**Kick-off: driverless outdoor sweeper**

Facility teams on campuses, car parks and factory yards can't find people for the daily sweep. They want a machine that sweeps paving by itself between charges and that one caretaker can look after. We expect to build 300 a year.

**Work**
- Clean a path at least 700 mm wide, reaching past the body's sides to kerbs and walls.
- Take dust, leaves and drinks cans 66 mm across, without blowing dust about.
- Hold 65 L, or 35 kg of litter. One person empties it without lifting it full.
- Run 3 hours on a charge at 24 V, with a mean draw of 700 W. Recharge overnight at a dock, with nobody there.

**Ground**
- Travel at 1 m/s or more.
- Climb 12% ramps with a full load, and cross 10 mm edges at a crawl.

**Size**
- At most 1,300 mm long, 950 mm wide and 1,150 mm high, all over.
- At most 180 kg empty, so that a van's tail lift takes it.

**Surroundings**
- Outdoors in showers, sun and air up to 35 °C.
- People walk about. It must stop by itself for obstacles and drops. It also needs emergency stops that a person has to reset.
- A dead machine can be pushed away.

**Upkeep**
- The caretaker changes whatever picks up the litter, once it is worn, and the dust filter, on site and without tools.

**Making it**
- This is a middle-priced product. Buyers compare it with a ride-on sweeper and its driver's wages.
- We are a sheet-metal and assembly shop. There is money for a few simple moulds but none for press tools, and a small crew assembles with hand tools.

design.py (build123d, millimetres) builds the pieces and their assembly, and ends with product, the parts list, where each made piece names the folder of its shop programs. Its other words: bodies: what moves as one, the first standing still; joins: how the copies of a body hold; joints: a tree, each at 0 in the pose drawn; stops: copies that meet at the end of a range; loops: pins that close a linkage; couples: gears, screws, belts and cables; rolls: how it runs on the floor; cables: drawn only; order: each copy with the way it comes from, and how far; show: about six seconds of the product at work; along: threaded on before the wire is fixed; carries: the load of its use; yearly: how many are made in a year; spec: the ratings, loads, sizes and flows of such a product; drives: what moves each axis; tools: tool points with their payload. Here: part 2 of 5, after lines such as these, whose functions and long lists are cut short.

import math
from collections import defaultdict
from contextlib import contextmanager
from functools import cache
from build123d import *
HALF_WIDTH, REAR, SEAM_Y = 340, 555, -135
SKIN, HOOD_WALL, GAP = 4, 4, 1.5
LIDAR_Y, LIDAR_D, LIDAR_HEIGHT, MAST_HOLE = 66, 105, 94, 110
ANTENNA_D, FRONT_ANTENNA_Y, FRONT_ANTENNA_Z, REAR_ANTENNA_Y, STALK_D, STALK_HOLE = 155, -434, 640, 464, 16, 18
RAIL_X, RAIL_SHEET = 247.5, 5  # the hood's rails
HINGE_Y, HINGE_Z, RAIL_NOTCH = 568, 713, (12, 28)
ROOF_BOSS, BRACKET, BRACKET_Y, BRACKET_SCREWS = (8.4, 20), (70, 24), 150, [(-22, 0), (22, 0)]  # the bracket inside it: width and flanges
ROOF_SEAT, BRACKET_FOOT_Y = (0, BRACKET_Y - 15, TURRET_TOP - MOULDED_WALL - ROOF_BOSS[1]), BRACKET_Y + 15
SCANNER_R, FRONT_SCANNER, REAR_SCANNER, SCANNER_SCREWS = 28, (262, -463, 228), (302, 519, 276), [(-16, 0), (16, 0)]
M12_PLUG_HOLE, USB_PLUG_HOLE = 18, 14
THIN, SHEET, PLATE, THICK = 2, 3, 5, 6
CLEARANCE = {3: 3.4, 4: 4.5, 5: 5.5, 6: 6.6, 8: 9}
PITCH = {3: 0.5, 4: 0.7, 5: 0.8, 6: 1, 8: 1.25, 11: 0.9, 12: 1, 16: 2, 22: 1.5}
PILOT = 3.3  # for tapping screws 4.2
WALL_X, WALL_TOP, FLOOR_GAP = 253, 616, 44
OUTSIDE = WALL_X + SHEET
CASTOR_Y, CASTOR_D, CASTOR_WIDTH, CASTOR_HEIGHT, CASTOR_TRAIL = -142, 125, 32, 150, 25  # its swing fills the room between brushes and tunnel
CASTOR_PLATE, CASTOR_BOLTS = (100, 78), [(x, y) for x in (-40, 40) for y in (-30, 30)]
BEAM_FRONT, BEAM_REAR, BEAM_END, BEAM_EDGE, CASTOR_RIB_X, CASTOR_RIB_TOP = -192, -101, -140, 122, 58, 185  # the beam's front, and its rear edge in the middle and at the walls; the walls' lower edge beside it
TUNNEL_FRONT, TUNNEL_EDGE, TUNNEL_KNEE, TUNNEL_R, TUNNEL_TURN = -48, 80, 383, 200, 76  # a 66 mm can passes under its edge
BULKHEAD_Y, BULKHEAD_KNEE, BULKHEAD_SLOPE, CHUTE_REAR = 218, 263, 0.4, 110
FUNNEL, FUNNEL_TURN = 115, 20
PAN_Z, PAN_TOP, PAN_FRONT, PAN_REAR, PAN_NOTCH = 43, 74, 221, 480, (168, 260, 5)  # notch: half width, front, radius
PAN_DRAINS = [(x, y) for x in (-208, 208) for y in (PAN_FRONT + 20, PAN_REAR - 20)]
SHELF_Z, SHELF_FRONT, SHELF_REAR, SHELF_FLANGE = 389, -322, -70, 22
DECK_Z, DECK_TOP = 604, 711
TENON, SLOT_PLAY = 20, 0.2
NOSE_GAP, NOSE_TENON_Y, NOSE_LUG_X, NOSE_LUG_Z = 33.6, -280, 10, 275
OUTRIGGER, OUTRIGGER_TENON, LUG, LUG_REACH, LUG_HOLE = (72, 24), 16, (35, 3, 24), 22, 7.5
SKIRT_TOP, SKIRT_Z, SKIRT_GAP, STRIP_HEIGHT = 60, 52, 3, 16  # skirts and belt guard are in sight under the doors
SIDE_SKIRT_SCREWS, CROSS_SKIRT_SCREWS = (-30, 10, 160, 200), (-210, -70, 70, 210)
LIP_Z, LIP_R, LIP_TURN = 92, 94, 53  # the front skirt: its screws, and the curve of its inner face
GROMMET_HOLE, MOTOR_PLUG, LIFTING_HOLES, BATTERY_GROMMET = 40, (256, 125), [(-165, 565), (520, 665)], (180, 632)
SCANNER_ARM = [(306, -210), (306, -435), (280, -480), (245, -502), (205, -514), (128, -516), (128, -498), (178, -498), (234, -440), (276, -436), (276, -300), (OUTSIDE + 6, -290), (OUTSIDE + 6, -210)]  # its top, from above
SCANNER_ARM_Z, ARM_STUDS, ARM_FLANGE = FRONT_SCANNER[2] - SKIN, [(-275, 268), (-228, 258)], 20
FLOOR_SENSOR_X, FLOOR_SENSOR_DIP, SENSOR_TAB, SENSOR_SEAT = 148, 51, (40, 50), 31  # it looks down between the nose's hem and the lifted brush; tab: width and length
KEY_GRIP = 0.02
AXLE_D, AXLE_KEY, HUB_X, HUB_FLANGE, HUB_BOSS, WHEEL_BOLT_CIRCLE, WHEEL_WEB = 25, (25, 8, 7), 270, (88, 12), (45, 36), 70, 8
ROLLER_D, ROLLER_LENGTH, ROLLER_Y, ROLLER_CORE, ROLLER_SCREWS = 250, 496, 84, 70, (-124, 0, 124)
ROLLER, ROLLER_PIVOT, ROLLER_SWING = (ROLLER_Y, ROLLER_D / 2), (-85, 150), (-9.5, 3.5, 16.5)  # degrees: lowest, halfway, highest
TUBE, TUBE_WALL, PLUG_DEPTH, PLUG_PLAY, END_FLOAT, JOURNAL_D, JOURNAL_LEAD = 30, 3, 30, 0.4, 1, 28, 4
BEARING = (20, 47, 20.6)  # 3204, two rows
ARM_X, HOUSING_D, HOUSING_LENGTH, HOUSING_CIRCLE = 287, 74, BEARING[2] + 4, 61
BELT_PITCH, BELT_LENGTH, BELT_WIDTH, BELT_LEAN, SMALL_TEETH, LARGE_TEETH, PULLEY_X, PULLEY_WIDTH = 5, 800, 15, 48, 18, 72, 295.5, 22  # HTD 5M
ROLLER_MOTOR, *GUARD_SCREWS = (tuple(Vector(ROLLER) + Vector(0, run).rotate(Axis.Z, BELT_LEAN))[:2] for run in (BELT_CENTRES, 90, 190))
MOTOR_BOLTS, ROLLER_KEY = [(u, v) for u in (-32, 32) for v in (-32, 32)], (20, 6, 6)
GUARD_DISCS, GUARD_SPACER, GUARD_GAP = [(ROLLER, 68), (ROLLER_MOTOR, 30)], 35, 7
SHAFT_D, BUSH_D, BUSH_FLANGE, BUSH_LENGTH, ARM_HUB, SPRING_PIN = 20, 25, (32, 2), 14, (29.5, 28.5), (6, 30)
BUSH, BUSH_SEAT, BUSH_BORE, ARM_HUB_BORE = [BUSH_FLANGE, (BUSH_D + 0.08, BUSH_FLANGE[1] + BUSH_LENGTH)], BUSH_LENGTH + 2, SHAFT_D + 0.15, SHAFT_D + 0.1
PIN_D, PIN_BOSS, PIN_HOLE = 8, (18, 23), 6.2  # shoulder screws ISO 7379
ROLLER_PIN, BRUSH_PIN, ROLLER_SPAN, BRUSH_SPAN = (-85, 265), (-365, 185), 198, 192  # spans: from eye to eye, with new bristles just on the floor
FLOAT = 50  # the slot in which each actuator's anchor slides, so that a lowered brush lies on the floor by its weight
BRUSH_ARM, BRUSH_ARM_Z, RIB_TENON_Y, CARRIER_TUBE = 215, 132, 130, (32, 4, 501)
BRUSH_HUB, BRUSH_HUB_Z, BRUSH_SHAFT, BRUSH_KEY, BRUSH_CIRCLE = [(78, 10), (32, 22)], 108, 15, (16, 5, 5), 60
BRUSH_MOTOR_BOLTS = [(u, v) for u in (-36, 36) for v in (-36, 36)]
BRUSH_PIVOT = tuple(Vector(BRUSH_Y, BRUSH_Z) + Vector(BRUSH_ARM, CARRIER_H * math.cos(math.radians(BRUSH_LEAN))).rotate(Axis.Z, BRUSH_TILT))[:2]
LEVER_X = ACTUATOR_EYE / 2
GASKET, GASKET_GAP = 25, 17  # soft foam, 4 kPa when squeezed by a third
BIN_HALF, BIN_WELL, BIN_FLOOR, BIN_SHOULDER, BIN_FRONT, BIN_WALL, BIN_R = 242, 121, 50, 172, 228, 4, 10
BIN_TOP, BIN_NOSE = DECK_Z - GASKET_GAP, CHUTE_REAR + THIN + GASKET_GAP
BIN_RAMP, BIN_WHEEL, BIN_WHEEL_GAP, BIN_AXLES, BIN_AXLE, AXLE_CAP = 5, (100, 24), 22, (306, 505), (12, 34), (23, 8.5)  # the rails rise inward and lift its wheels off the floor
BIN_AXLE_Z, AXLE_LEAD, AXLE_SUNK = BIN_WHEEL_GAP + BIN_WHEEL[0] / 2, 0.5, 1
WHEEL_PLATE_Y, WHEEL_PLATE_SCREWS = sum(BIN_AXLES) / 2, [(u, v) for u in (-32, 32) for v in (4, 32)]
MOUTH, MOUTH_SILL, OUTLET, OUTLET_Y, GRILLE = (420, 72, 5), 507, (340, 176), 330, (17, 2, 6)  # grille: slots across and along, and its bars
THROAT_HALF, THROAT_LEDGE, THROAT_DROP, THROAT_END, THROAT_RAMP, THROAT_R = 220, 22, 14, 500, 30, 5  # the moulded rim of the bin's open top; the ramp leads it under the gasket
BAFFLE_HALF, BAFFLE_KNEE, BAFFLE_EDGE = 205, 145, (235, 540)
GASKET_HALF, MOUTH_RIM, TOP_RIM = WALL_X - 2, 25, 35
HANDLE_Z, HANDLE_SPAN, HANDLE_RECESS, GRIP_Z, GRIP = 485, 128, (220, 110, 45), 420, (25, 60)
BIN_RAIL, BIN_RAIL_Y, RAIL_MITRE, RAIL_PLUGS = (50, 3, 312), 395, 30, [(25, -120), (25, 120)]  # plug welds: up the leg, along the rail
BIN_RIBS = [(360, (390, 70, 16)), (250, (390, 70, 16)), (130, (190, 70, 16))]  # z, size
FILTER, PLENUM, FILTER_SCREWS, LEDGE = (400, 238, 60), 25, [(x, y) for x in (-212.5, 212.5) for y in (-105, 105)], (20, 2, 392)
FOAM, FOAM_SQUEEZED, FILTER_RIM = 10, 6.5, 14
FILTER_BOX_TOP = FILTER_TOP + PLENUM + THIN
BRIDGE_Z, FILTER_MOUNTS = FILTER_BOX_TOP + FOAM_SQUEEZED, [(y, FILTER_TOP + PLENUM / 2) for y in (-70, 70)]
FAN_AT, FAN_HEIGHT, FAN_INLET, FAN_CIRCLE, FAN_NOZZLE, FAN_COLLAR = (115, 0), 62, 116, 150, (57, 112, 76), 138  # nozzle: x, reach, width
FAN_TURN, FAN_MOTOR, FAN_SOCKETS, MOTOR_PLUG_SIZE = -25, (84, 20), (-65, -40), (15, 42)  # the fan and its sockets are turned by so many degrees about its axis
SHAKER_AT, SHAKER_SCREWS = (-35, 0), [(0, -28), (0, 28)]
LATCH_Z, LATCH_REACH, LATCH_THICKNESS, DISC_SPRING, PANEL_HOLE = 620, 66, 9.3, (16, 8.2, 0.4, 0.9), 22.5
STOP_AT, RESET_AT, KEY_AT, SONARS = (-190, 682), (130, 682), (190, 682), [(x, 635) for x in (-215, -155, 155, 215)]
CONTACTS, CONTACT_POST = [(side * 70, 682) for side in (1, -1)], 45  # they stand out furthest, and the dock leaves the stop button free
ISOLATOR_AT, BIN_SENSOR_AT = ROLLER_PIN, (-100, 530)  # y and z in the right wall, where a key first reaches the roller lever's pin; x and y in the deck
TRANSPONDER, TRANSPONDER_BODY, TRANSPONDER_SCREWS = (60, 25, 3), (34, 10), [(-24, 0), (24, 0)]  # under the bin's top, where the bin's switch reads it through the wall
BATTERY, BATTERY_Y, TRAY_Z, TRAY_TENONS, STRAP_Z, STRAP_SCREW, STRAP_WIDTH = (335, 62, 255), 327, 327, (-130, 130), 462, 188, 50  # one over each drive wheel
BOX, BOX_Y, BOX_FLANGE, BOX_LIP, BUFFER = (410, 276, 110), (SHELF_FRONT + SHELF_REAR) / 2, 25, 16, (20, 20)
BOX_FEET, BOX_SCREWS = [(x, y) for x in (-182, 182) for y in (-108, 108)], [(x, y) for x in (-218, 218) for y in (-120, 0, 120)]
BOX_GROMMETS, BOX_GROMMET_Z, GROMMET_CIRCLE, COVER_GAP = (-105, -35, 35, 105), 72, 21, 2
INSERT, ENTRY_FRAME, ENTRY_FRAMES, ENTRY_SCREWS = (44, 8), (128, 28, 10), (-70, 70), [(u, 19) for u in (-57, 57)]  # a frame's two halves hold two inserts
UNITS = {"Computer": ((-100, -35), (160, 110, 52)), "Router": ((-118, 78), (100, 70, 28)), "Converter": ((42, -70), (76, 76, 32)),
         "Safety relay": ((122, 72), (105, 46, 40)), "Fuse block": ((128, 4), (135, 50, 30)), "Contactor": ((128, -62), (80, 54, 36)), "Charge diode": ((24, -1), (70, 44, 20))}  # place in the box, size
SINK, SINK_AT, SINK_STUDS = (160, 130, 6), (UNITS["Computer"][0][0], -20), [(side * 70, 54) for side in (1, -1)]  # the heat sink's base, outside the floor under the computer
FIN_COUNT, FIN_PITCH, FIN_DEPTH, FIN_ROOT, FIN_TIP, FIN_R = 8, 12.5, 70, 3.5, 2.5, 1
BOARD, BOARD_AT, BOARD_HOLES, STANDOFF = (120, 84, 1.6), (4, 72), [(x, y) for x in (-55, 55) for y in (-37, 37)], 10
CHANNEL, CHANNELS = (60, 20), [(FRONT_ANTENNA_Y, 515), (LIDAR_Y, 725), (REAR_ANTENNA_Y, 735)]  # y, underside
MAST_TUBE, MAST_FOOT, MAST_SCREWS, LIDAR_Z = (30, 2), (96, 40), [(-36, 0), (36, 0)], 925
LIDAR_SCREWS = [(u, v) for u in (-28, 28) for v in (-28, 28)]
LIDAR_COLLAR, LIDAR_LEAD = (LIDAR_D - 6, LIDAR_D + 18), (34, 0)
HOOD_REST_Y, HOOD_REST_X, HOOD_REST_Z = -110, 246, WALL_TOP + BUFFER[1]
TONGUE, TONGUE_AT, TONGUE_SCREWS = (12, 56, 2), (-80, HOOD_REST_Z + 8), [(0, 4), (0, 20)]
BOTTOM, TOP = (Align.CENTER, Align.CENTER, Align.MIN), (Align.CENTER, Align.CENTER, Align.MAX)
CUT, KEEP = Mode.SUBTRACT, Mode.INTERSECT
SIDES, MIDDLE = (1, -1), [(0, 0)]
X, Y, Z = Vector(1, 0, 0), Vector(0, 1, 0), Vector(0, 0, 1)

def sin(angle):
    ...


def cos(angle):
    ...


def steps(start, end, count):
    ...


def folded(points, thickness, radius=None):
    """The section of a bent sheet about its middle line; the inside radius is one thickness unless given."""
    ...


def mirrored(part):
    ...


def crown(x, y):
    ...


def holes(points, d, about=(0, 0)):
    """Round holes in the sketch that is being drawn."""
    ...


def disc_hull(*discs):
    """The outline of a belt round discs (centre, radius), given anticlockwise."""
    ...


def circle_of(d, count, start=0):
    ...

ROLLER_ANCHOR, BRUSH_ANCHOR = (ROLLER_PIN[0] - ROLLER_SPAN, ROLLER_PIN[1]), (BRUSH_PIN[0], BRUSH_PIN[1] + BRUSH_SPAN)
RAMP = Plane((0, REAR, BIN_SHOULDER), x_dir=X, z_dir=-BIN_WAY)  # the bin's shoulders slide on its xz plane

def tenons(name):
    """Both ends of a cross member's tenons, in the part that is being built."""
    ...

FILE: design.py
def make_tunnel():
    """Guides the litter up the roller's front and along its roof into the top of the bin."""
    front, knee = TUNNEL_FRONT - THIN / 2, TUNNEL_KNEE + (TUNNEL_R + THIN / 2) * sin(TUNNEL_TURN / 2) / cos(TUNNEL_TURN / 2)
    end = CHUTE_REAR - THIN / 2 * cos(TUNNEL_TURN)
    with BuildPart() as tunnel:
        with BuildSketch(Plane.YZ):
            add(folded([(front, TUNNEL_EDGE), (front, knee), (end, knee + (end - front) * cos(TUNNEL_TURN) / sin(TUNNEL_TURN))], THIN, TUNNEL_R))
        extrude(amount=WALL_X, both=True)
        tenons("Tunnel")
        with Locations([(x, front, LIP_Z) for x in CROSS_SKIRT_SCREWS]):
            Cylinder(2.5, 2 * THIN, rotation=(90, 0, 0), mode=CUT)  # clinch studs M5
    return tunnel.part


def make_chute_cheek():
    """Stands aslant under the tunnel's roof, and leads the litter from the wall into the mouth."""
    roof = [(u, TUNNEL_KNEE + math.sqrt(TUNNEL_R ** 2 - (TUNNEL_FRONT + TUNNEL_R - CHUTE_REAR + u * cos(FUNNEL_TURN)) ** 2) - MOUTH_SILL - 1) for u in steps(0, FUNNEL, 2)]
    with BuildPart() as cheek:
        with BuildSketch():
            with BuildLine():
                Polyline(roof[0], (0, 0), (FUNNEL, 0), roof[-1])
                ThreePointArc(*roof)
            make_face()
        extrude(amount=THIN / 2, both=True, dir=Z)
    return cheek.part


def over_roller(y, clear=0.0):
    """The height of the bulkhead's slope at y, or of a face that lies clear above it."""
    return BULKHEAD_KNEE + (BULKHEAD_Y - y) * BULKHEAD_SLOPE + clear * math.hypot(1, BULKHEAD_SLOPE)


def make_bulkhead():
    """Behind the roller, forward over it, and up as the chute's back."""
    low, high = BULKHEAD_Y + THIN / 2, CHUTE_REAR + THIN / 2
    with BuildPart() as bulkhead:
        with BuildSketch(Plane.YZ):
            add(folded([(low, FLOOR_GAP), (low, over_roller(low)), (high, over_roller(high)), (high, DECK_Z)], THIN))
        extrude(amount=WALL_X, both=True)
        tenons("Bulkhead")
        with BuildSketch(Plane.XZ):
            with Locations((0, MOUTH_SILL + MOUTH[1] / 2)):
                RectangleRounded(*MOUTH)
            with Locations([(x, SKIRT_Z) for x in CROSS_SKIRT_SCREWS]):
                Circle(CLEARANCE[5] / 2)
        extrude(amount=-REAR, mode=CUT)
    return bulkhead.part


def make_deck():
    """Roofs the open bin and carries the filter, over a grille that keeps leaves from the pleats; its upstand is the rear panel."""
    across, along, bar = GRILLE
    pitches = [(size + bar) / count for size, count in zip(OUTLET, (across, along))]
    with BuildPart() as deck:
        with BuildSketch(Plane.YZ):
            add(folded([(CHUTE_REAR, DECK_Z + SHEET / 2), (REAR - SHEET / 2, DECK_Z + SHEET / 2), (REAR - SHEET / 2, DECK_TOP)], SHEET))
        extrude(amount=WALL_X, both=True)
        tenons("Deck")
        with BuildSketch(Plane.XY.offset(DECK_Z)):
            with Locations((0, OUTLET_Y)):
                with GridLocations(*pitches, across, along):
                    RectangleRounded(*(pitch - bar for pitch in pitches), 3)
                with Locations(FILTER_SCREWS):
                    Circle(3)  # clinch studs M6
            with Locations(BIN_SENSOR_AT):
                Circle(PANEL_HOLE / 2)
        extrude(amount=SHEET, mode=CUT)
        with BuildSketch(Plane.XZ.offset(-REAR)):
            with Locations(STOP_AT, RESET_AT, KEY_AT, *CONTACTS, *SONARS):
                Circle(PANEL_HOLE / 2)
            with Locations((0, LATCH_Z)):
                Circle(PIN_HOLE / 2)
        extrude(amount=SHEET, mode=CUT)
    return deck.part


def make_baffle():
    """Behind the mouth, it turns the litter down into the bin; no straight line leads past it from the mouth to the filter."""
    with BuildPart() as baffle:
        with BuildSketch(Plane.YZ):
            add(folded([(CHUTE_REAR + 2 * THIN, DECK_Z - THIN / 2), (BAFFLE_KNEE, DECK_Z - THIN / 2), BAFFLE_EDGE], THIN))
        extrude(amount=BAFFLE_HALF, both=True)
    return baffle.part


def make_castor_beam():
    """It narrows toward the walls, and is notched for the roller's lever."""
    middle, front = CASTOR_HEIGHT + PLATE / 2, BEAM_FRONT + PLATE / 2
    with BuildPart() as beam:
        with BuildSketch(Plane.YZ):
            add(folded([(front, BEAM_EDGE + PLATE), (front, middle), (BEAM_REAR, middle)], PLATE))
        extrude(amount=WALL_X, both=True)
        with BuildSketch(Plane.XY.offset(CASTOR_HEIGHT)):
            Polygon((CASTOR_RIB_X + 12, BEAM_REAR), (CASTOR_RIB_X + 72, BEAM_END), (WALL_X, BEAM_END), (WALL_X, BEAM_REAR), align=None)
            mirror(about=Plane.YZ)
            with Locations((0, BEAM_REAR)):
                RectangleRounded(52, 14, 3)
            with Locations((0, CASTOR_Y)), Locations(CASTOR_BOLTS):
                Circle(CLEARANCE[8] / 2)
        extrude(amount=PLATE, both=True, mode=CUT)
        tenons("Castor beam")
    return beam.part


def make_castor_rib():
    """One on each side of the castor takes its load from the beam, round the cross shaft, into the tunnel's front."""
    front, rear, low = BEAM_FRONT + PLATE, TUNNEL_FRONT - THIN, BEAM_EDGE + PLATE
    with BuildPart() as rib_plate:
        with BuildSketch(Plane.YZ):
            Polygon((front, low), (rear, low), (rear, CASTOR_RIB_TOP), (BEAM_REAR + 12, CASTOR_RIB_TOP - 12), (BEAM_REAR, CASTOR_HEIGHT + 15), (BEAM_REAR, CASTOR_HEIGHT),
                    (front + PLATE + 1, CASTOR_HEIGHT), (front, CASTOR_HEIGHT - PLATE - 1), align=None)
            holes([ROLLER_PIVOT], SHAFT_D + 2)
        extrude(amount=PLATE / 2, both=True)
    return rib_plate.part


def make_belly_pan():
    """Ties the walls together under the bin, against the wheels' side forces; the bin's wheels run in its notch."""
    side, floor = WALL_X - SHEET / 2, PAN_Z + SHEET / 2
    with BuildPart() as pan:
        with BuildSketch(Plane.XZ.offset(-PAN_REAR)):
            add(folded([(-side, PAN_TOP), (-side, floor), (side, floor), (side, PAN_TOP)], SHEET))
        extrude(amount=PAN_REAR - PAN_FRONT)
        with BuildSketch(Plane.XY.offset(PAN_Z)):
            with Locations((0, PAN_REAR)):
                RectangleRounded(2 * PAN_NOTCH[0], 2 * (PAN_REAR - PAN_NOTCH[1]), PAN_NOTCH[2])
            with Locations(PAN_DRAINS):
                Circle(3)  # drain holes, through which it is also screwed down to have its edges broken
        extrude(amount=SHEET, mode=CUT)
    return pan.part


def make_battery_tray():
    """A ledge with turned-up ends on the outside of a wall."""
    end = BATTERY[0] / 2 + SHEET + SHEET / 2
    with BuildPart() as tray:
        with BuildSketch(Plane.YZ):
            add(folded([(-end, 50), (-end, SHEET / 2), (end, SHEET / 2), (end, 50)], SHEET))
        extrude(amount=BATTERY[1])
        with Locations([(-SHEET / 2, y) for y in TRAY_TENONS]):
            Box(SHEET, TENON, SHEET, align=BOTTOM)
    return tray.part


CLINCH_NUT = (8.7, 11, 4)  # M6: shank, body, height


def make_shelf():
    top = SHELF_Z + SHEET / 2
    with BuildPart() as shelf:
        with BuildSketch(Plane.YZ):
            add(folded([(SHELF_FRONT, top - SHELF_FLANGE), (SHELF_FRONT, top), (SHELF_REAR, top), (SHELF_REAR, top - SHELF_FLANGE)], SHEET))
        extrude(amount=WALL_X, both=True)
        tenons("Shelf")
        with BuildSketch(Plane.XY.offset(SHELF_Z)):
            with Locations((0, BOX_Y)):
                with GridLocations(200, 0, 2, 1):
                    RectangleRounded(120, 190, 25)
                with Locations(BOX_FEET):
                    Circle(CLINCH_NUT[0] / 2)
                with GridLocations(456, 130, 2, 2):  # for the looms
                    SlotOverall(100, 32, rotation=90)
            with Locations((0, NOSE_TENON_Y)), GridLocations(NOSE_GAP + SHEET, 0, 2, 1):
                Rectangle(SHEET + SLOT_PLAY, TENON + SLOT_PLAY)
        extrude(amount=SHEET, mode=CUT)
    return shelf.part


def make_nose_bracket():
    """Two of them hang from the shelf, hold both actuators' anchors in their slots, and reach on to the nose."""
    (y, z), seat, low, flange = BRUSH_ANCHOR, NOSE_LUG_Z - THICK, ROLLER_ANCHOR[1] - 18, SHELF_Z + SHEET / 2 - SHELF_FLANGE
    with BuildPart() as bracket:
        with BuildSketch(Plane.YZ):
            Polygon((-240, SHELF_Z), (SHELF_FRONT + 6, SHELF_Z), (SHELF_FRONT + 6, flange), (SHELF_FRONT - 2, flange), (SHELF_FRONT - 2, SHELF_Z), (y + 18, z + 25), (y + 18, z + FLOAT + 14), (y - 18, z + FLOAT + 14),
                    (y - 18, z - 10), (-470, seat), (-520, seat), (-520, low), (-262, low), align=None)
            with Locations((NOSE_TENON_Y, SHELF_Z)):
                Rectangle(TENON, 2 * SHEET)
            add(disc_hull(((-410, 300), 8), ((-285, 300), 8), ((-280, 340), 8), ((-372, 340), 8)), mode=CUT)
            with Locations((y, z + FLOAT / 2)):
                SlotCenterToCenter(FLOAT, PIN_D + 0.2, rotation=90, mode=CUT)
            with Locations((ROLLER_ANCHOR[0] - FLOAT / 2, ROLLER_ANCHOR[1])):
                SlotCenterToCenter(FLOAT, PIN_D + 0.2, mode=CUT)
        extrude(amount=SHEET)
    return bracket.part


SENSOR_TAB_AT = Pos(FLOOR_SENSOR_X, SCANNER_ARM[6][1] + SHEET, SCANNER_ARM_Z - SHEET / 2) * Rot(FLOOR_SENSOR_DIP - 90, 0, 0)  # the middle of its bend


def make_left_scanner_arm():
    """From the wall round the brush's motor: it carries a front scanner and a floor sensor."""
    (edge, rear), (_, front), middle = *SCANNER_ARM[:2], SCANNER_ARM_Z - SHEET / 2
    knee, tip = ((SENSOR_TAB_AT * Pos(0, run, 0)).position for run in (0, SENSOR_TAB[1]))
    with BuildPart() as arm:
        with BuildSketch(Plane.XY.offset(SCANNER_ARM_Z)):
            Polygon(*SCANNER_ARM, align=None)
            holes(SCANNER_SCREWS, CLEARANCE[4], FRONT_SCANNER[:2])
        extrude(amount=SHEET, dir=-Z)
        with BuildSketch(Plane.XZ.offset(-rear)):
            add(folded([(OUTSIDE + SHEET / 2, ARM_STUDS[0][1] + 10), (OUTSIDE + SHEET / 2, middle), (edge, middle)], SHEET))
        extrude(amount=rear - SCANNER_ARM[-2][1])
        with BuildSketch(Plane.XZ.offset(-rear)):
            add(folded([(edge - 5, middle), (edge + 2 * SHEET, middle), (edge + 2 * SHEET, SCANNER_ARM_Z - ARM_FLANGE)], SHEET))
        extrude(amount=rear - front - 10)
        with BuildSketch(Plane.YZ.offset(FLOOR_SENSOR_X)):
            add(folded([(knee.Y - 10, middle), (knee.Y, middle), (tip.Y, tip.Z)], SHEET))
        extrude(amount=SENSOR_TAB[0] / 2, both=True)
        with Locations(SENSOR_TAB_AT * Pos(0, SENSOR_SEAT, 0)):
            Cylinder(PANEL_HOLE / 2, 2 * SHEET, mode=CUT)
        with Locations([(OUTSIDE, *place) for place in ARM_STUDS]):
            Cylinder(CLEARANCE[5] / 2, 3 * SHEET, rotation=(0, 90, 0), mode=CUT)
    return arm.part


def make_right_scanner_arm():
    return mirrored(make_left_scanner_arm())


OUTRIGGER_HOLE = HALF_WIDTH - SKIN - LUG_REACH - OUTSIDE


def outrigger(shorter):
    with BuildPart() as part:
        with BuildSketch() as sketch:
            Rectangle(OUTRIGGER[0] - shorter, OUTRIGGER[1], align=(Align.MIN, Align.CENTER))
            fillet(sketch.vertices().group_by(Axis.X)[-1], 5)
            Rectangle(2 * SHEET, OUTRIGGER_TENON)
            holes([(OUTRIGGER_HOLE - shorter, 0)], 6)  # M6
        extrude(amount=THICK)
    return part.part


def make_outrigger():
    return outrigger(0)


def make_short_outrigger():
    return outrigger(SKIN)


def angle(leg, thickness, length):
    with BuildPart() as bar:
        with BuildSketch():
            Polygon((0, 0), (leg, 0), (leg, thickness), (thickness, thickness), (thickness, leg), (0, leg), align=None)
        extrude(amount=length / 2, both=True)
    return bar.part


def make_bin_rail():
    """Its mitred ends lead the bin in."""
    with BuildPart() as rail:
        add(angle(*BIN_RAIL))
        for way in SIDES:
            split(bisect_by=Plane((0, 0, way * BIN_RAIL[2] / 2), z_dir=(sin(RAIL_MITRE), 0, way * cos(RAIL_MITRE))), keep=Keep.BOTTOM)
        with Locations([(0, *place) for place in RAIL_PLUGS]):
            Cylinder(3, 2 * BIN_RAIL[1], rotation=(0, 90, 0), mode=CUT)
    return rail.part


def turned(outside, bore=0.0, edge=0.5):
    """A turned piece along z from steps (diameter, end), with a bore and broken edges at its far end."""
    with BuildPart() as part:
        for d, end in outside:
            Cylinder(d / 2, end, align=BOTTOM)
        if bore:
            Cylinder(bore / 2, outside[-1][1], align=BOTTOM, mode=CUT)
        chamfer(part.edges().group_by(Axis.Z)[-1], edge)
    return part.part


def make_pin_boss():
    with BuildPart() as boss:
        add(turned([PIN_BOSS]))
        Cylinder(3, PIN_BOSS[1], align=BOTTOM, mode=CUT)  # M6
    return boss.part


def flat_strip(length, height, thickness, places, d, rise=0.0):
    with BuildPart() as strip:
        with BuildSketch():
            with Locations((0, rise)):
                RectangleRounded(length, height, 2)
            holes([(u, 0) for u in places], d)
        extrude(amount=thickness)
    return strip.part


SIDE_SKIRT_Y = (SIDE_SKIRT_SCREWS[0] + SIDE_SKIRT_SCREWS[-1]) / 2
SIDE_SKIRT_HOLES = [y - SIDE_SKIRT_Y for y in SIDE_SKIRT_SCREWS]
SKIRT_RISE, SIDE_SKIRT_LENGTH, CROSS_SKIRT_LENGTH = (SKIRT_TOP + SKIRT_GAP) / 2 - SKIRT_Z, BULKHEAD_Y - TUNNEL_FRONT + 4, 2 * WALL_X - 2


def make_side_skirt():
    return flat_strip(SIDE_SKIRT_LENGTH, SKIRT_TOP - SKIRT_GAP, SHEET, SIDE_SKIRT_HOLES, CLEARANCE[5], SKIRT_RISE)


def make_cross_skirt():
    return flat_strip(CROSS_SKIRT_LENGTH, SKIRT_TOP - SKIRT_GAP, SHEET, CROSS_SKIRT_SCREWS, CLEARANCE[5], SKIRT_RISE)


def lip_section():
    """The front skirt's section. A step lays its inner face flush with the tunnel's, and it thins toward its edge."""
    seat, root, top = TUNNEL_FRONT - THIN, TUNNEL_EDGE - 0.5, LIP_Z + STRIP_HEIGHT / 2
    inner, outer = ([(TUNNEL_FRONT + LIP_R - r * cos(turn), root - r * sin(turn)) for turn, r in zip(steps(0, LIP_TURN, 2), steps(*radii, 2))]
                    for radii in ((LIP_R, LIP_R), (LIP_R + THIN + SHEET, LIP_R + SHEET)))
    with BuildSketch() as section:
        with BuildLine():
            Polyline(inner[0], (seat, root), (seat, top), (seat - SHEET, top), outer[0])
            ThreePointArc(*outer)
            Line(outer[-1], inner[-1])
            ThreePointArc(*inner)
        make_face()
    return section.sketch


def make_front_skirt():
    """A solid lip that curves down toward the roller and turns what it throws up into the tunnel.
    Litter lifts it on the way in; it is longer than its height, so the floor keeps it from swinging forward."""
    with BuildPart() as skirt:
        with BuildSketch(Plane.YZ):
            add(lip_section())
        extrude(amount=CROSS_SKIRT_LENGTH / 2, both=True)
        with Locations([(x, TUNNEL_FRONT, LIP_Z) for x in CROSS_SKIRT_SCREWS]):
            Cylinder(CLEARANCE[5] / 2, 4 * SHEET, rotation=(90, 0, 0), mode=CUT)
    return skirt.part


def make_front_strip():
    return flat_strip(2 * WALL_X - 16, STRIP_HEIGHT, THIN, CROSS_SKIRT_SCREWS, CLEARANCE[5])


def make_side_strip():
    return flat_strip(BULKHEAD_Y - TUNNEL_FRONT - 6, STRIP_HEIGHT, THIN, SIDE_SKIRT_HOLES, CLEARANCE[5])


def make_cross_strip():
    return flat_strip(2 * WALL_X - 16, STRIP_HEIGHT, PLATE, CROSS_SKIRT_SCREWS, 5)  # M5


# ---------------------------------------------------------------- hubs, shafts and arms
def keyway(d, key):
    """How far a hub's keyway reaches from the axis, to DIN 6885."""
    return d / 2 + {5: 2.3, 6: 2.8, 8: 3.3}[key[1]]


def hub(outside, bore, key, bolts, thread):
    with BuildPart() as part:
        add(turned(outside, bore))
        Box(keyway(bore, key), key[1], outside[-1][1], align=(Align.MIN, Align.CENTER, Align.MIN), mode=CUT)
        with Locations(bolts):
            Cylinder(thread / 2, outside[0][1], align=BOTTOM, mode=CUT)
    return part.part

WHEEL_BOLTS, BRUSH_BOLTS, HOUSING_BOLTS = circle_of(WHEEL_BOLT_CIRCLE, 6, 30), circle_of(BRUSH_CIRCLE, 3, 60), circle_of(HOUSING_CIRCLE, 4, 45)


def make_wheel_hub():
    return hub([HUB_FLANGE, HUB_BOSS], AXLE_D, AXLE_KEY, WHEEL_BOLTS, 8)


def make_brush_hub():
    return hub(BRUSH_HUB, BRUSH_SHAFT, BRUSH_KEY, BRUSH_BOLTS, 6)


def make_pivot_bush():
    return turned(BUSH, BUSH_BORE)


def make_arm_hub():
    """It is bored to size once it is welded to its arm or lever."""
    with BuildPart() as part:
        add(turned([ARM_HUB], ARM_HUB_BORE))
        with Locations((0, 0, ARM_HUB[1] / 2)):
            Cylinder(SPRING_PIN[0] / 2, ARM_HUB[0], rotation=(0, 90, 0), mode=CUT)
    return part.part


HOUSING_LIP = JOURNAL_D + 2


def make_bearing_housing():
    """The outer ring stops on a shoulder; the lip behind it keeps string from the seal."""
    with BuildPart() as housing:
        add(turned([(HOUSING_D, HOUSING_LENGTH)]))
        Cylinder(HOUSING_LIP / 2, HOUSING_LENGTH, align=BOTTOM, mode=CUT)
        with Locations((0, 0, HOUSING_LENGTH)):
            Cylinder(BEARING[1] / 2, BEARING[2], align=TOP, mode=CUT)
            Cylinder(BEARING[1] / 2 - 3, BEARING[2] + 1, align=TOP, mode=CUT)
            Cone(BEARING[1] / 2, BEARING[1] / 2 + 0.5, 0.5, align=TOP, mode=CUT)
        with Locations(HOUSING_BOLTS):
            Cylinder(2.5, HOUSING_LENGTH, align=BOTTOM, mode=CUT)  # M5
    return housing.part


JOURNAL_X = ROLLER_LENGTH / 2 - PLUG_DEPTH
JOURNAL_PLUG, PLUG_SQUARE = (JOURNAL_D, ARM_X - BEARING[2] - JOURNAL_X), TUBE - 2 * TUBE_WALL - PLUG_PLAY
IDLE_END, DRIVE_END = ARM_X - 0.5 - JOURNAL_X, PULLEY_X + PULLEY_WIDTH - 0.5 - JOURNAL_X
JOURNAL_KEY_AT, END_THREAD, END_DRILLED = DRIVE_END - 3 - ROLLER_KEY[0] / 2, 18, 26


def journal(end, square):
    """It stays in its arm's bearing; its square end, with a lead-in, slips into the roller's tube."""
    with BuildPart() as part:
        add(turned([JOURNAL_PLUG, (BEARING[0], end)]))
        chamfer(part.edges().group_by(Axis.Z)[0], JOURNAL_LEAD)
        with BuildSketch():
            Circle(JOURNAL_D)
            Rectangle(PLUG_SQUARE, PLUG_SQUARE, mode=CUT)
        extrude(amount=square, mode=CUT)
        with Locations((0, 0, end)):
            Cylinder(4, END_THREAD, align=TOP, mode=CUT)  # M8
            Cylinder(3.4, END_DRILLED - 2, align=TOP, mode=CUT)
    return part.part


def key_floor(d, key):
    return keyway(d, key) - 0.3 - key[2]


def key_seat(d, key, at):
    """The P9 slot for a round-ended key in a shaft along z; it opens toward +x."""
    with BuildPart() as seat:
        with BuildSketch(Plane.YZ.offset(key_floor(d, key))):
            with Locations((0, at)):
                SlotOverall(key[0], key[1] - KEY_GRIP, rotation=90)
        extrude(amount=key[2])
    return seat.part


def make_idle_journal():
    return journal(IDLE_END, PLUG_DEPTH + END_FLOAT)


def make_drive_journal():
    with BuildPart() as part:
        add(journal(DRIVE_END, PLUG_DEPTH))
        add(key_seat(BEARING[0], ROLLER_KEY, JOURNAL_KEY_AT), mode=CUT)
    return part.part


def make_roller_tube():
    with BuildPart() as tube:
        with BuildSketch():
            RectangleRounded(TUBE, TUBE, TUBE_WALL + 1)
            RectangleRounded(TUBE - 2 * TUBE_WALL, TUBE - 2 * TUBE_WALL, 1, mode=CUT)
        extrude(amount=ROLLER_LENGTH / 2, both=True)
        with Locations([(0, 0, z) for z in ROLLER_SCREWS]):
            Cylinder(CLEARANCE[6] / 2, TUBE, rotation=(0, 90, 0), mode=CUT)
    return tube.part


CROSS_SHAFT, CARRIER_SHAFT, CROSS_PIN_X = 2 * (ARM_X + PLATE), 2 * OUTSIDE - 0.4, ARM_X - ARM_HUB[1] / 2
CROSS_PINS = [(CROSS_PIN_X, 0), (LEVER_X - ARM_HUB[1] / 2, 90), (-CROSS_PIN_X, 90)]  # place and turn: drive arm, lever, lift arm


def make_cross_shaft():
    with BuildPart() as shaft:
        Cylinder(SHAFT_D / 2, CROSS_SHAFT)
        with Locations([Pos(0, 0, z) * Rot(0, 0, turn) for z, turn in CROSS_PINS]):
            Cylinder(SPRING_PIN[0] / 2, SHAFT_D, rotation=(0, 90, 0), mode=CUT)
    return shaft.part


def tapped_rod(d, length):
    with BuildPart() as rod:
        Cylinder(d / 2, length)
        for side in SIDES:
            with Locations(Plane((0, 0, side * length / 2), z_dir=Z * side)):
                Cylinder(4, END_THREAD, align=TOP, mode=CUT)  # M8
                Cylinder(3.4, END_DRILLED - 2, align=TOP, mode=CUT)
    return rod.part


def make_carrier_shaft():
    return tapped_rod(SHAFT_D, CARRIER_SHAFT)


def swing_arm(*hulls):
    with BuildSketch() as arm:
        for discs in hulls:
            add(disc_hull(*discs))
        holes([ROLLER_PIVOT], SHAFT_D + 0.5)
        holes([ROLLER], BEARING[1] - 6)
        holes(HOUSING_BOLTS, CLEARANCE[5], ROLLER)
    return arm.sketch


def make_drive_arm():
    """Carries the roller's motor and backs the belt guard; the slots set the belt's tension."""
    motor = Pos(*ROLLER_MOTOR) * Rot(0, 0, BELT_LEAN)
    corners = [(tuple((motor * Pos(u, v)).position)[:2], 12) for u, v in ((32, -35), (32, 35), (-32, 35))]
    with BuildPart() as arm:
        with BuildSketch(Plane.YZ):
            add(swing_arm([(ROLLER_PIVOT, 20), (ROLLER, 41), *corners], [(centre, r - 4) for centre, r in GUARD_DISCS]))
            add(disc_hull(((-48, 168), 10), ((-30, 162), 10), ((-112, 236), 10)), mode=CUT)
            holes(GUARD_SCREWS, CLEARANCE[5])
            with Locations(motor):
                SlotCenterToCenter(6, 42, rotation=90, mode=CUT)
                with Locations(MOTOR_BOLTS):
                    SlotCenterToCenter(6, CLEARANCE[6], rotation=90, mode=CUT)
        extrude(amount=PLATE)
    return arm.part


GUARD_RIM, GUARD_TOP = PLATE + GUARD_GAP, PLATE + GUARD_SPACER + SHEET


def guard_body(inset, start):
    """The belt guard as a solid, inset from its outer faces; z is measured from the arm's inner face."""
    with BuildPart() as body:
        with BuildSketch(Plane.XY.offset(start)) as plan:
            add(disc_hull(*((centre, radius - inset / cos(4) + (GUARD_RIM - start) * sin(4) / cos(4)) for centre, radius in GUARD_DISCS)))
        extrude(plan.sketch, amount=GUARD_TOP - inset - start, taper=4)
        fillet(body.edges().group_by(Axis.Z)[-1], 9 - inset)
    return body.part


def make_belt_guard():
    with BuildPart() as guard:
        add(guard_body(0, GUARD_RIM))
        add(guard_body(SHEET, 0), mode=CUT)
        with Locations([(*place, GUARD_TOP) for place in GUARD_SCREWS]):
            Cylinder(CLEARANCE[5] / 2, SHEET, align=TOP, mode=CUT)
    return guard.part


def make_lift_arm():
    """Carries the roller's right end; with its pin drawn it comes off the cross shaft, journal and all."""
    with BuildPart() as arm:
        with BuildSketch(Plane.YZ):
            add(swing_arm([(ROLLER_PIVOT, 20), (ROLLER, 41)]))
        extrude(amount=PLATE)
    return arm.part


def lever(pin, pivot, boss, bore):
    with BuildPart() as part:
        with BuildSketch(Plane.YZ):
            add(disc_hull((pin, 11), (pivot, boss / 2)))
            holes([pivot], bore)
            holes([pin], PIN_HOLE)
        extrude(amount=PLATE)
    return part.part


def make_roller_lever():
    return lever(ROLLER_PIN, ROLLER_PIVOT, 32, SHAFT_D + 0.5)


def plain_tube(d, thickness, length):
    with BuildPart() as tube:
        Cylinder(d / 2, length)
        Cylinder(d / 2 - thickness, length, mode=CUT)
    return tube.part


def make_carrier_tube():
    """Its ends are drilled out and reamed for the bushes, once the arms are welded on."""
    with BuildPart() as tube:
        add(plain_tube(*CARRIER_TUBE))
        for side in SIDES:
            with Locations(Plane((0, 0, side * CARRIER_TUBE[2] / 2), z_dir=Z * side)):
                Cylinder(BUSH_D / 2, BUSH_SEAT, align=TOP, mode=CUT)
                Cylinder(BUSH_D / 2 - 0.25, BUSH_SEAT + 0.5, align=TOP, mode=CUT)
    return tube.part


def make_brush_arm():
    end = BRUSH_ARM - CARRIER_TUBE[0] / 2
    with BuildPart() as arm:
        with BuildSketch() as sketch:
            Polygon((-47, -47), (47, -47), (47, 40), (28, 70), (28, end), (-28, end), (-28, 70), (-47, 40), align=None)
            fillet(sketch.vertices().filter_by_position(Axis.Y, -47, 70), 6)
            holes([(0, 0)], 40.5)
            holes(BRUSH_MOTOR_BOLTS, CLEARANCE[6])
            with Locations((0, RIB_TENON_Y)):
                Rectangle(PLATE + SLOT_PLAY, TENON + SLOT_PLAY, mode=CUT)
        extrude(amount=PLATE)
    return arm.part


def make_arm_rib():
    """On edge under a brush arm, it runs on under the carrier tube."""
    with BuildPart() as rib_plate:
        with BuildSketch(Plane.YZ):
            Polygon((50, 0), (50, -6), (BRUSH_ARM - 25, -28), (BRUSH_ARM + 8, -26), (BRUSH_ARM + 8, 0), align=None)
            with Locations((RIB_TENON_Y, 0)):
                Rectangle(TENON, 2 * PLATE)
            holes([(BRUSH_ARM, PLATE / 2)], CARRIER_TUBE[0] + 0.3)
        extrude(amount=PLATE / 2, both=True)
    return rib_plate.part


def make_brush_lever():
    return lever(BRUSH_PIN, BRUSH_PIVOT, 50, CARRIER_TUBE[0] + 0.3)


# ---------------------------------------------------------------- bin and air
def bin_throat(inset):
    """A step moulded into the bin's front and top. With its floor cut out, it leaves a stiff rim round an open top."""
    sill, back, floor, top = MOUTH_SILL - THROAT_R - inset, BIN_NOSE + THROAT_LEDGE + inset, BIN_TOP - THROAT_DROP - inset, BIN_TOP + THROAT_DROP
    foot = (THROAT_END - THROAT_DROP * cos(THROAT_RAMP) / sin(THROAT_RAMP) + inset * sin(THROAT_RAMP / 2) / cos(THROAT_RAMP / 2), floor)
    with BuildPart() as throat:
        with BuildSketch(Plane.YZ) as profile:
            Polygon((CHUTE_REAR, sill), (back, sill), (back, floor), foot, (foot[0] + (top - floor) * cos(THROAT_RAMP) / sin(THROAT_RAMP), top), (CHUTE_REAR, top), align=None)
            for corner, radius in (((back, sill), THROAT_R + 1 + inset), ((back, floor), BIN_R - inset), (foot, THROAT_R + 1 + inset)):
                fillet(profile.vertices().sort_by_distance((*corner, 0))[0], radius)
        extrude(amount=THROAT_HALF + inset, both=True)
        fillet([edge for edge in throat.edges() if abs(edge.center().X) > THROAT_HALF - 1 and edge.center().Y > CHUTE_REAR + 1 and edge.center().Z < top - 1], THROAT_R + inset)
    return throat.part


def bin_body(inset):
    """It rides on sloping shoulders between the travel motors and reaches forward over the roller, so it goes in one way only.
    It has a grip along each side, a recess for the handle, and ribs that keep its back flat."""
    half, well, floor, top = BIN_HALF - inset, BIN_WELL - inset, BIN_FLOOR + inset, BIN_TOP - inset
    knee, chin = ((y + inset, over_roller(y + inset, 9 + inset)) for y in (BIN_FRONT, BIN_NOSE))
    with BuildPart() as body:
        with BuildSketch(Plane.XZ.offset(inset - REAR)) as section:
            Polygon((-half, floor), (half, floor), (half, top), (-half, top), align=None)
            with Locations([(side * BIN_HALF, GRIP_Z) for side in SIDES]):
                RectangleRounded(2 * (GRIP[0] + inset), GRIP[1] + 2 * inset, 8 + inset, mode=CUT)
            fillet([v for v in section.vertices() if abs(abs(v.X) - half) < 0.1 and v.Y > floor + 1], BIN_R + 2 - inset)
        extrude(amount=REAR)
        with BuildSketch(RAMP):
            with Locations([(side * (well + 100), inset - 150) for side in SIDES]):
                RectangleRounded(200, 300, 5 + inset)
        extrude(amount=2 * REAR, both=True, mode=CUT)
        lengthwise = body.edges().filter_by(lambda edge: edge.length > REAR - 1 and edge.center().Z < BULKHEAD_KNEE)
        fillet([edge for edge in lengthwise if abs(edge.center().X) > half - 0.1 or edge.center().Z < floor + 0.1], BIN_R + 5 - inset)
        with BuildSketch(Plane.YZ) as profile:
            Polygon((knee[0], 0), (2 * REAR, 0), (2 * REAR, 2 * top), (chin[0], 2 * top), chin, knee, align=None)
            fillet(profile.vertices().sort_by_distance((*knee, 0))[0], 10 + inset)
            fillet(profile.vertices().sort_by_distance((*chin, 0))[0], 2 * BIN_R - inset)
        extrude(amount=2 * half, both=True, mode=KEEP)
        front = [edge for face in body.faces() if face.normal_at().Y < -0.2 for edge in face.edges()]
        fillet([edge for edge in front if front.count(edge) == 1] + list(body.edges().group_by(Axis.Y)[-1]), BIN_R - inset)
        add(bin_throat(inset), mode=CUT)
        rim = [edge for edge in body.edges() if abs(edge.center().X) < THROAT_HALF + inset + 0.1 and edge.center().Z > MOUTH_SILL - 2 * THROAT_R - inset and edge.center().Y < THROAT_END + BIN_R]
        outer = [face for face in body.faces() if face.bounding_box().max.X > THROAT_HALF + inset + 1 or face.bounding_box().min.X < -THROAT_HALF - inset - 1 or abs(face.center().X) > THROAT_HALF + inset + 1]
        fillet([edge for edge in rim if sum(edge in face.edges() for face in outer) == 1], 6 - inset)
        for z, (width, height, depth) in [(HANDLE_Z, HANDLE_RECESS), *BIN_RIBS]:
            def round_it(edge):
                return abs(edge.center().X) < width / 2 + 8 and abs(edge.center().Z - z) < height / 2 + 8 and edge.center().Y > REAR - depth - 8

            with BuildSketch(Plane.XZ.offset(inset - REAR)):
                with Locations((0, z)):
                    RectangleRounded(width + 2 * inset, height + 2 * inset, 24 + inset)
            extrude(amount=depth, mode=CUT)
            fillet(body.edges().filter_by(round_it).group_by(Axis.Y)[0], 6 + inset)
            fillet(body.edges().filter_by(round_it).group_by(Axis.Y)[-1], 9 - inset)
    return body.part


HANDLE_SCREWS = [(side * HANDLE_SPAN / 2, 0) for side in SIDES]
OPENING_HALF, OPENING_SILL, OPENING_END = THROAT_HALF - THROAT_R, MOUTH_SILL + 1, THROAT_END - THROAT_DROP * cos(THROAT_RAMP) / sin(THROAT_RAMP) - 2


def make_bin():
    """Open at the top and, down to its sill, at the front: it is tipped out forward over its wheels, or takes a sack. It holds 65 L below the sill."""
    with BuildPart() as tub:
        add(bin_body(0))
        add(bin_body(BIN_WALL), mode=CUT)
        with BuildSketch(Plane.XZ.offset(-BIN_NOSE)):
            with Locations((0, BIN_TOP)):
                RectangleRounded(2 * OPENING_HALF, 2 * (BIN_TOP - OPENING_SILL), BIN_R)
        extrude(amount=-THROAT_LEDGE - 2 * BIN_R, mode=CUT)
        with BuildSketch(Plane.XY.offset(BIN_TOP)):
            with Locations((0, BIN_NOSE)):
                RectangleRounded(2 * OPENING_HALF, 2 * (OPENING_END - BIN_NOSE), BIN_R)
        extrude(amount=-THROAT_DROP - BIN_R, mode=CUT)
        with Locations([(x, REAR - HANDLE_RECESS[2], HANDLE_Z) for x, _ in HANDLE_SCREWS]):
            Cylinder(CLEARANCE[6] / 2, 20, rotation=(90, 0, 0), mode=CUT)
        with Locations([(0, WHEEL_PLATE_Y + u, BIN_AXLE_Z + v) for u, v in WHEEL_PLATE_SCREWS]):
            Cylinder(CLEARANCE[6] / 2, 2 * BIN_HALF, rotation=(0, 90, 0), mode=CUT)
        with Locations((*BIN_SENSOR_AT, BIN_TOP)), Locations(TRANSPONDER_SCREWS):
            Cylinder(CLEARANCE[4] / 2, 2 * BIN_WALL, align=TOP, mode=CUT)
    return tub.part


def make_wheel_plate():
    """Screwed to the bin's side, it carries two stub axles, so that none crosses the litter."""
    axles = [(y - WHEEL_PLATE_Y, 0) for y in BIN_AXLES]
    with BuildPart() as plate:
        with BuildSketch():
            add(disc_hull((axles[0], 14), (axles[1], 14), (WHEEL_PLATE_SCREWS[3], 10), (WHEEL_PLATE_SCREWS[1], 10)))
            holes(axles, BIN_AXLE[0] + 0.2)
            holes(WHEEL_PLATE_SCREWS, CLEARANCE[6])
        extrude(amount=SHEET)
    return plate.part


def make_handle_plate():
    """Inside the bin, it spreads the handle's pull over the wall."""
    return flat_strip(HANDLE_SPAN + 50, 70, THIN, [x for x, _ in HANDLE_SCREWS], CLEARANCE[6])


def make_bin_axle():
    with BuildPart() as axle:
        Cylinder(BIN_AXLE[0] / 2, BIN_AXLE[1])
        chamfer(axle.edges().filter_by(GeomType.CIRCLE), AXLE_LEAD)
    return axle.part


def gasket(outside, inside, thickness):
    with BuildPart() as part:
        with BuildSketch():
            RectangleRounded(*outside)
            RectangleRounded(*inside, mode=CUT)
        extrude(amount=thickness)
    return part.part


def make_mouth_gasket():
    """It lies under the mouth and up both its sides."""
    with BuildPart() as part:
        with BuildSketch():
            Rectangle(2 * GASKET_HALF, DECK_Z - MOUTH_SILL + MOUTH_RIM, align=(Align.CENTER, Align.MIN))
            with Locations((0, MOUTH_RIM)):
                RectangleRounded(MOUTH[0], 2 * MOUTH[1], MOUTH[2], align=(Align.CENTER, Align.MIN), mode=CUT)
        extrude(amount=GASKET)
    return part.part


def make_top_gasket():
    """It runs on from the mouth gasket along the bin's sides and across its back, where it is notched for the bin's switch."""
    front = CHUTE_REAR + THIN + GASKET
    with BuildPart() as part:
        with BuildSketch():
            with Locations((0, front)):
                Rectangle(2 * GASKET_HALF, THROAT_END + TOP_RIM - front, align=(Align.CENTER, Align.MIN))
                RectangleRounded(MOUTH[0], 2 * (THROAT_END - front), MOUTH[2], mode=CUT)
            holes([BIN_SENSOR_AT], 30)
        extrude(amount=GASKET)
    return part.part


FILTER_GASKET = [(FILTER[0] + 12, FILTER[1] + 12, 2), (FILTER[0] - 2 * FILTER_RIM, FILTER[1] - 2 * FILTER_RIM, 6)]


def make_filter_gasket():
    """Seals the filter's rim and its box on the deck, and lets both shake."""
    return gasket(*FILTER_GASKET, FOAM)


def make_bin_latch():
    """A turn button whose heel bears on the rear panel; a disc spring keeps it where it is turned. Ramps on its tip draw the bin home."""
    with BuildPart() as latch:
        with BuildSketch():
            add(disc_hull(((0, 10 - LATCH_REACH), 10), ((0, 0), 20), ((0, 26), 10), ((0, 0), 20)))
        extrude(amount=LATCH_THICKNESS)
        with Locations((0, -38, LATCH_THICKNESS)):
            Box(6, 44, 14, align=BOTTOM)
        fillet(latch.edges().group_by(Axis.Z)[-1], 2)
        with BuildSketch(Plane.XZ.offset(LATCH_Z - BIN_TOP)):
            Polygon((2, 0), (18, 0), (18, 7), align=None)
            mirror(about=Plane.YZ)
        extrude(amount=LATCH_REACH, mode=CUT)
        Cylinder(PIN_D / 2 + 0.15, 10, align=BOTTOM, mode=CUT)
    return latch.part


FILTER_BOX_HALF, FILTER_BOX_DEEP = FILTER[0] / 2 + 0.5, FILTER[1] / 2 + 0.5
FAN_SCREWS = circle_of(FAN_CIRCLE, 3, 90)


def make_filter_box():
    """It hangs in the fan's bridge on four rubber buffers and touches no metal, so the shaker throws it and the filter about at 4 g."""
    side, top = FILTER_BOX_HALF + THIN / 2, FILTER_BOX_TOP - THIN / 2
    with BuildPart() as box:
        with BuildSketch(Plane.XZ):
            add(folded([(-side, FOAM_SQUEEZED), (-side, top), (side, top), (side, FOAM_SQUEEZED)], THIN))
        extrude(amount=FILTER_BOX_DEEP + THIN + 4, both=True)
        with BuildSketch():
            with Locations(FAN_AT):
                Circle(FAN_INLET / 2)
            with Locations(SHAKER_AT), Locations(SHAKER_SCREWS):
                Circle(CLEARANCE[5] / 2)
        extrude(amount=top + THIN, mode=CUT)
        with Locations([(0, *place) for place in FILTER_MOUNTS]):
            Cylinder(CLEARANCE[6] / 2, 2 * WALL_X, rotation=(0, 90, 0), mode=CUT)
    return box.part


BRIDGE_HALF = FILTER_BOX_HALF + THIN + BUFFER[1]


def make_fan_bridge():
    """Carries the fan over the filter box, on four posts. With the knurled nuts on its top and three plugs off, both lift straight up between the looms."""
    side, edge, top, low = BRIDGE_HALF + THIN / 2, FILTER_BOX_DEEP + 12, BRIDGE_Z + THIN / 2, FILTER_MOUNTS[0][1] - 14
    with BuildPart() as bridge:
        with BuildSketch(Plane.XZ):
            add(folded([(-side, low), (-side, top), (side, top), (side, low)], THIN))
        extrude(amount=FILTER_BOX_DEEP, both=True)
        with BuildSketch(Plane.YZ):
            add(folded([(-edge, top - 20), (-edge, top), (edge, top), (edge, top - 20)], THIN))
        extrude(amount=BRIDGE_HALF - 8, both=True)
        with BuildSketch():
            with Locations(FILTER_SCREWS):
                Circle(CLEARANCE[6] / 2)
            with Locations(FAN_AT):
                Circle(FAN_INLET / 2)
                with Locations(Rot(0, 0, FAN_TURN)), Locations(FAN_SCREWS):
                    Circle(CLEARANCE[5] / 2)
            with Locations((SHAKER_AT[0] + 2, SHAKER_AT[1])):
                RectangleRounded(100, 90, 10)
        extrude(amount=top + THIN, mode=CUT)
        with Locations([(0, *place) for place in FILTER_MOUNTS]):
            Cylinder(CLEARANCE[6] / 2, 2 * WALL_X, rotation=(0, 90, 0), mode=CUT)
    return bridge.part


def make_fan_collar():
    """Foam between the filter box and the fan's inlet."""
    with BuildPart() as collar:
        Cylinder(FAN_COLLAR / 2, FOAM, align=BOTTOM)
        Cylinder(FAN_INLET / 2, FOAM, align=BOTTOM, mode=CUT)
    return collar.part


def make_filter_box_end():
    with BuildPart() as end:
        with BuildSketch() as sketch:
            Rectangle(2 * FILTER_BOX_HALF, FILTER[2] + PLENUM, align=(Align.CENTER, Align.MIN))
            fillet(sketch.vertices().group_by(Axis.Y)[-1], THIN + 0.5)
        extrude(amount=THIN)
    return end.part


def make_filter_ledge():
    return angle(*LEDGE)


# ---------------------------------------------------------------- electrics
def make_battery_strap():
    """Draws the battery to the wall, and hooks over its top."""
    side, top, hook = BATTERY[0] / 2 + 3, BATTERY[1] + FOAM_SQUEEZED + THIN / 2, TRAY_Z + SHEET + BATTERY[2] + THIN / 2 - STRAP_Z
    with BuildPart() as strap:
        with BuildSketch(Plane.XZ):
            add(folded([(-side - 30, THIN / 2), (-side, THIN / 2), (-side, top), (side, top), (side, THIN / 2), (side + 30, THIN / 2)], THIN))
        extrude(amount=STRAP_WIDTH / 2, both=True)
        with BuildSketch(Plane.YZ):
            add(folded([(0, top), (hook, top), (hook, top - 36)], THIN))
        extrude(amount=STRAP_WIDTH / 2, both=True)
        with Locations([(way * STRAP_SCREW, 0) for way in SIDES]):
            Cylinder(CLEARANCE[6] / 2, THIN, align=BOTTOM, mode=CUT)
    return strap.part


def unit_screws(name):
    """Two corners hold a unit; all four draw the computer on to the floor and its heat sink."""
    length, width, _ = UNITS[name][1]
    return [(u * (length / 2 - 8), v * (width / 2 - 12)) for u in SIDES for v in SIDES if u == v or name == "Computer"]


SINK_SCREWS = [tuple(Vector(UNITS["Computer"][0]) + Vector(point) - Vector(SINK_AT))[:2] for point in unit_screws("Computer")]


@cache
def sink_section():
    width, _, base = SINK
    with BuildSketch() as section:
        Rectangle(width, base, align=(Align.CENTER, Align.MAX))
        with Locations((0, -base)), GridLocations(FIN_PITCH, 0, FIN_COUNT, 1):
            Polygon((FIN_ROOT / 2, 0), (-FIN_ROOT / 2, 0), (-FIN_TIP / 2, -FIN_DEPTH), (FIN_TIP / 2, -FIN_DEPTH), align=None)
        fillet(section.vertices(), FIN_R)
    return section.sketch


def make_heat_sink():
    """Its fins hang through the shelf, in the shade and in the air that rises from the open chassis. They run the way of travel, and dust falls out of them."""
    with BuildPart() as sink:
        with BuildSketch(Plane.XZ):
            add(sink_section())
        extrude(amount=SINK[1] / 2, both=True)
        with BuildSketch():
            for points, d in ((SINK_SCREWS, 4), (SINK_STUDS, 5)):
                with Locations(points):
                    Circle(CLEARANCE[d] / 2)
        extrude(amount=-SINK[2], mode=CUT)
    return sink.part


def make_electrics_box():
    """Shut against dust and spray. Its heat leaves by the sink under the computer, and by walls and cover, which are black inside and out.
    The floor is left bare under the sink and the metal-cased units, and all are set on it with thermal paste."""
    side, top = BOX[0] / 2 - THIN / 2, BOX[2] - THIN / 2
    with BuildPart() as box:
        with BuildSketch(Plane.XZ):
            add(folded([(-side - BOX_FLANGE, top), (-side, top), (-side, THIN / 2), (side, THIN / 2), (side, top), (side + BOX_FLANGE, top)], THIN))
        extrude(amount=BOX[1] / 2, both=True)
        with BuildSketch():
            with Locations(BOX_FEET):
                Circle(CLEARANCE[6] / 2)
            with Locations(BOX_SCREWS):
                Circle(PILOT / 2)
            with Locations(BOARD_AT), Locations(BOARD_HOLES):
                Circle(2.1)  # clinch stand-offs M3
            with Locations(SINK_AT), Locations(SINK_STUDS):
                Circle(2.5)  # clinch studs M5
            for name, (place, _) in UNITS.items():
                with Locations(place), Locations(unit_screws(name)):
                    Circle(CLEARANCE[4] / 2)
        extrude(amount=BOX[2], mode=CUT)
        with Locations([(0, y, BOX_GROMMET_Z) for y in BOX_GROMMETS]):
            Cylinder(GROMMET_HOLE / 2, BOX[0], rotation=(0, 90, 0), mode=CUT)  # the leads' plugs pass here
        with Locations([(0, y + u, BOX_GROMMET_Z + way * v) for y in ENTRY_FRAMES for u, v in ENTRY_SCREWS for way in SIDES]):
            Cylinder(CLEARANCE[4] / 2, BOX[0], rotation=(0, 90, 0), mode=CUT)
    return box.part


def make_electrics_box_end():
    """Welded into the box all round; its lip lies level with the box's flanges."""
    top = BOX[2] - THIN / 2
    with BuildPart() as end:
        with BuildSketch(Plane.YZ):
            add(folded([(-THIN / 2, THIN), (-THIN / 2, top), (-BOX_LIP, top)], THIN))
        extrude(amount=BOX[0] / 2 - THIN, both=True)
        fillet(end.edges().filter_by(Axis.Y).group_by(Axis.Z)[0], THIN + 0.5)
    return end.part


COVER_GASKET = [(BOX[0] + 2 * BOX_FLANGE - 4, BOX[1] - 2, 3), (BOX[0] + 4, BOX[1] - 2 * BOX_LIP, 3)]


def make_cover_gasket():
    with BuildPart() as part:
        add(gasket(*COVER_GASKET, SHEET))
        with Locations(BOX_SCREWS):
            Cylinder(CLEARANCE[4] / 2, SHEET, align=BOTTOM, mode=CUT)
    return part.part


def make_electrics_cover():
    side = BOX[1] / 2 + THIN + 1.5
    with BuildPart() as cover:
        with BuildSketch(Plane.YZ):
            add(folded([(-side, -18), (-side, THIN / 2), (side, THIN / 2), (side, -18)], THIN))
        extrude(amount=BOX[0] / 2 + BOX_FLANGE - 1, both=True)
        with Locations(BOX_SCREWS):
            Cylinder(CLEARANCE[4] / 2, THIN, align=BOTTOM, mode=CUT)
    return cover.part


def make_controller_board():
    with BuildPart() as board:
        with BuildSketch():
            RectangleRounded(*BOARD[:2], 3)
            holes(BOARD_HOLES, 3.2)
        extrude(amount=BOARD[2])
    return board.part


# ---------------------------------------------------------------- hood frame
def make_hood_rail():
    low = HINGE_Z + 1
    with BuildPart() as rail:
        with BuildSketch(Plane.YZ):
            Polygon((HINGE_Y, low), (HINGE_Y, HINGE_Z + 11), (540, 738), (500, 758), (430, 758), (380, 746), (36, 746), (-120, 690), (-300, 626), (-400, 560), (-467, 538), (-467, 512), (-400, 512), (-290, 596),
                    (HOOD_REST_Y - 14, 652), (HOOD_REST_Y - 14, HOOD_REST_Z), (TONGUE_AT[0] + 10, HOOD_REST_Z), (TONGUE_AT[0] + 10, 672), (40, low), align=None)
            with Locations((HINGE_Y, HINGE_Z)):
                Circle(11)
            holes([(HINGE_Y, HINGE_Z)], PIN_D + 0.2)
            holes(TONGUE_SCREWS, 4, TONGUE_AT)  # M4
        extrude(amount=RAIL_SHEET)
    return rail.part


def make_hood_channel():
    """The same piece stands under the front antenna, the mast and the rear antenna."""
    side = CHANNEL[0] / 2 - THIN / 2
    with BuildPart() as channel:
        with BuildSketch(Plane.YZ):
            add(folded([(-side, CHANNEL[1]), (-side, THIN / 2), (side, THIN / 2), (side, CHANNEL[1])], THIN))
        extrude(amount=RAIL_X, both=True)
        with BuildSketch():
            Circle(CLEARANCE[8] / 2)
            with Locations(MAST_SCREWS):
                Circle(CLEARANCE[6] / 2)
        extrude(amount=THIN, mode=CUT)
    return channel.part


MAST_Z = CHANNELS[1][1] + THIN
MAST_LENGTH, STALK_LENGTH = LIDAR_Z - MAST_Z - 2 * PLATE, FRONT_ANTENNA_Z - CHANNELS[0][1] - THIN


def make_mast_foot():
    return flat_strip(*MAST_FOOT, PLATE, [x for x, _ in MAST_SCREWS], 6)  # M6


def make_mast_tube():
    return plain_tube(*MAST_TUBE, MAST_LENGTH)


def make_lidar_plate():
    with BuildPart() as plate:
        with BuildSketch():
            Circle(LIDAR_D / 2 - 2.5)
            holes(LIDAR_SCREWS, CLEARANCE[5])
            holes([(0, 0)], 14)  # vent for the tube
            holes([LIDAR_LEAD], M12_PLUG_HOLE)
        extrude(amount=PLATE)
    return plate.part


def on_spine(y):
    return Location(Plane((0, y, crown(0, y)), x_dir=X, z_dir=(0, crown(0, y - 1) - crown(0, y + 1), 2)))

def make_turret_bracket():
    """Draws the turret's roof and window down on the hood; with two screws out from under the hood they lift off the lights."""
    width, flange = BRACKET
    foot, top = on_spine(BRACKET_FOOT_Y) * Pos(0, 0, THIN / 2), ROOF_SEAT[2] - THIN / 2
    rise = foot.y_axis.direction.Z / foot.y_axis.direction.Y
    with BuildPart() as bracket:
        with BuildSketch(Plane.YZ):
            add(folded([(BRACKET_Y - flange, top), (BRACKET_Y, top), *((y, foot.position.Z + rise * (y - foot.position.Y)) for y in (BRACKET_Y, BRACKET_Y + flange))], THIN))
        extrude(amount=width / 2, both=True)
        for place, d in ((Pos(ROOF_SEAT), CLEARANCE[4]), (foot, PILOT)):
            with Locations(place), Locations(BRACKET_SCREWS):
                Cylinder(d / 2, 3 * THIN, mode=CUT)
    return bracket.part


def make_lidar_collar():
    """Closed-cell foam under the turret's roof; it hugs the lidar and keeps the rain out."""
    with BuildPart() as collar:
        with BuildSketch():
            Circle(LIDAR_COLLAR[1] / 2)
            Circle(LIDAR_COLLAR[0] / 2, mode=CUT)
        extrude(amount=FOAM)
    return collar.part


def make_antenna_stalk():
    return tapped_rod(STALK_D, STALK_LENGTH)


# ---------------------------------------------------------------- bought units
def at(x, y, z, up=Z, across=None):
    """A place whose z axis points along up, and whose x axis points across."""
    return Location(Plane((x, y, z), x_dir=across or (Y if abs(up.X) > 0.9 else X), z_dir=up))


def rounds(*rows, mode=Mode.ADD):
    """Cylinders (diameter, from, to) along z, in the part that is being built."""
    for d, start, end in rows:
        with Locations((0, 0, min(start, end))):
            Cylinder(d / 2, abs(end - start), align=BOTTOM, mode=mode)


def revolved(*points):
    with BuildPart() as part:
        with BuildSketch(Plane.XZ):
            Polygon(*points, align=None)
        revolve(axis=Axis.Z)
    return part.part


def thread(d, points, start, end, male=False):
    return [{"male": male, "d": d, "pitch": PITCH[d], "from": [x, y, start], "to": [x, y, end]} for x, y in points]
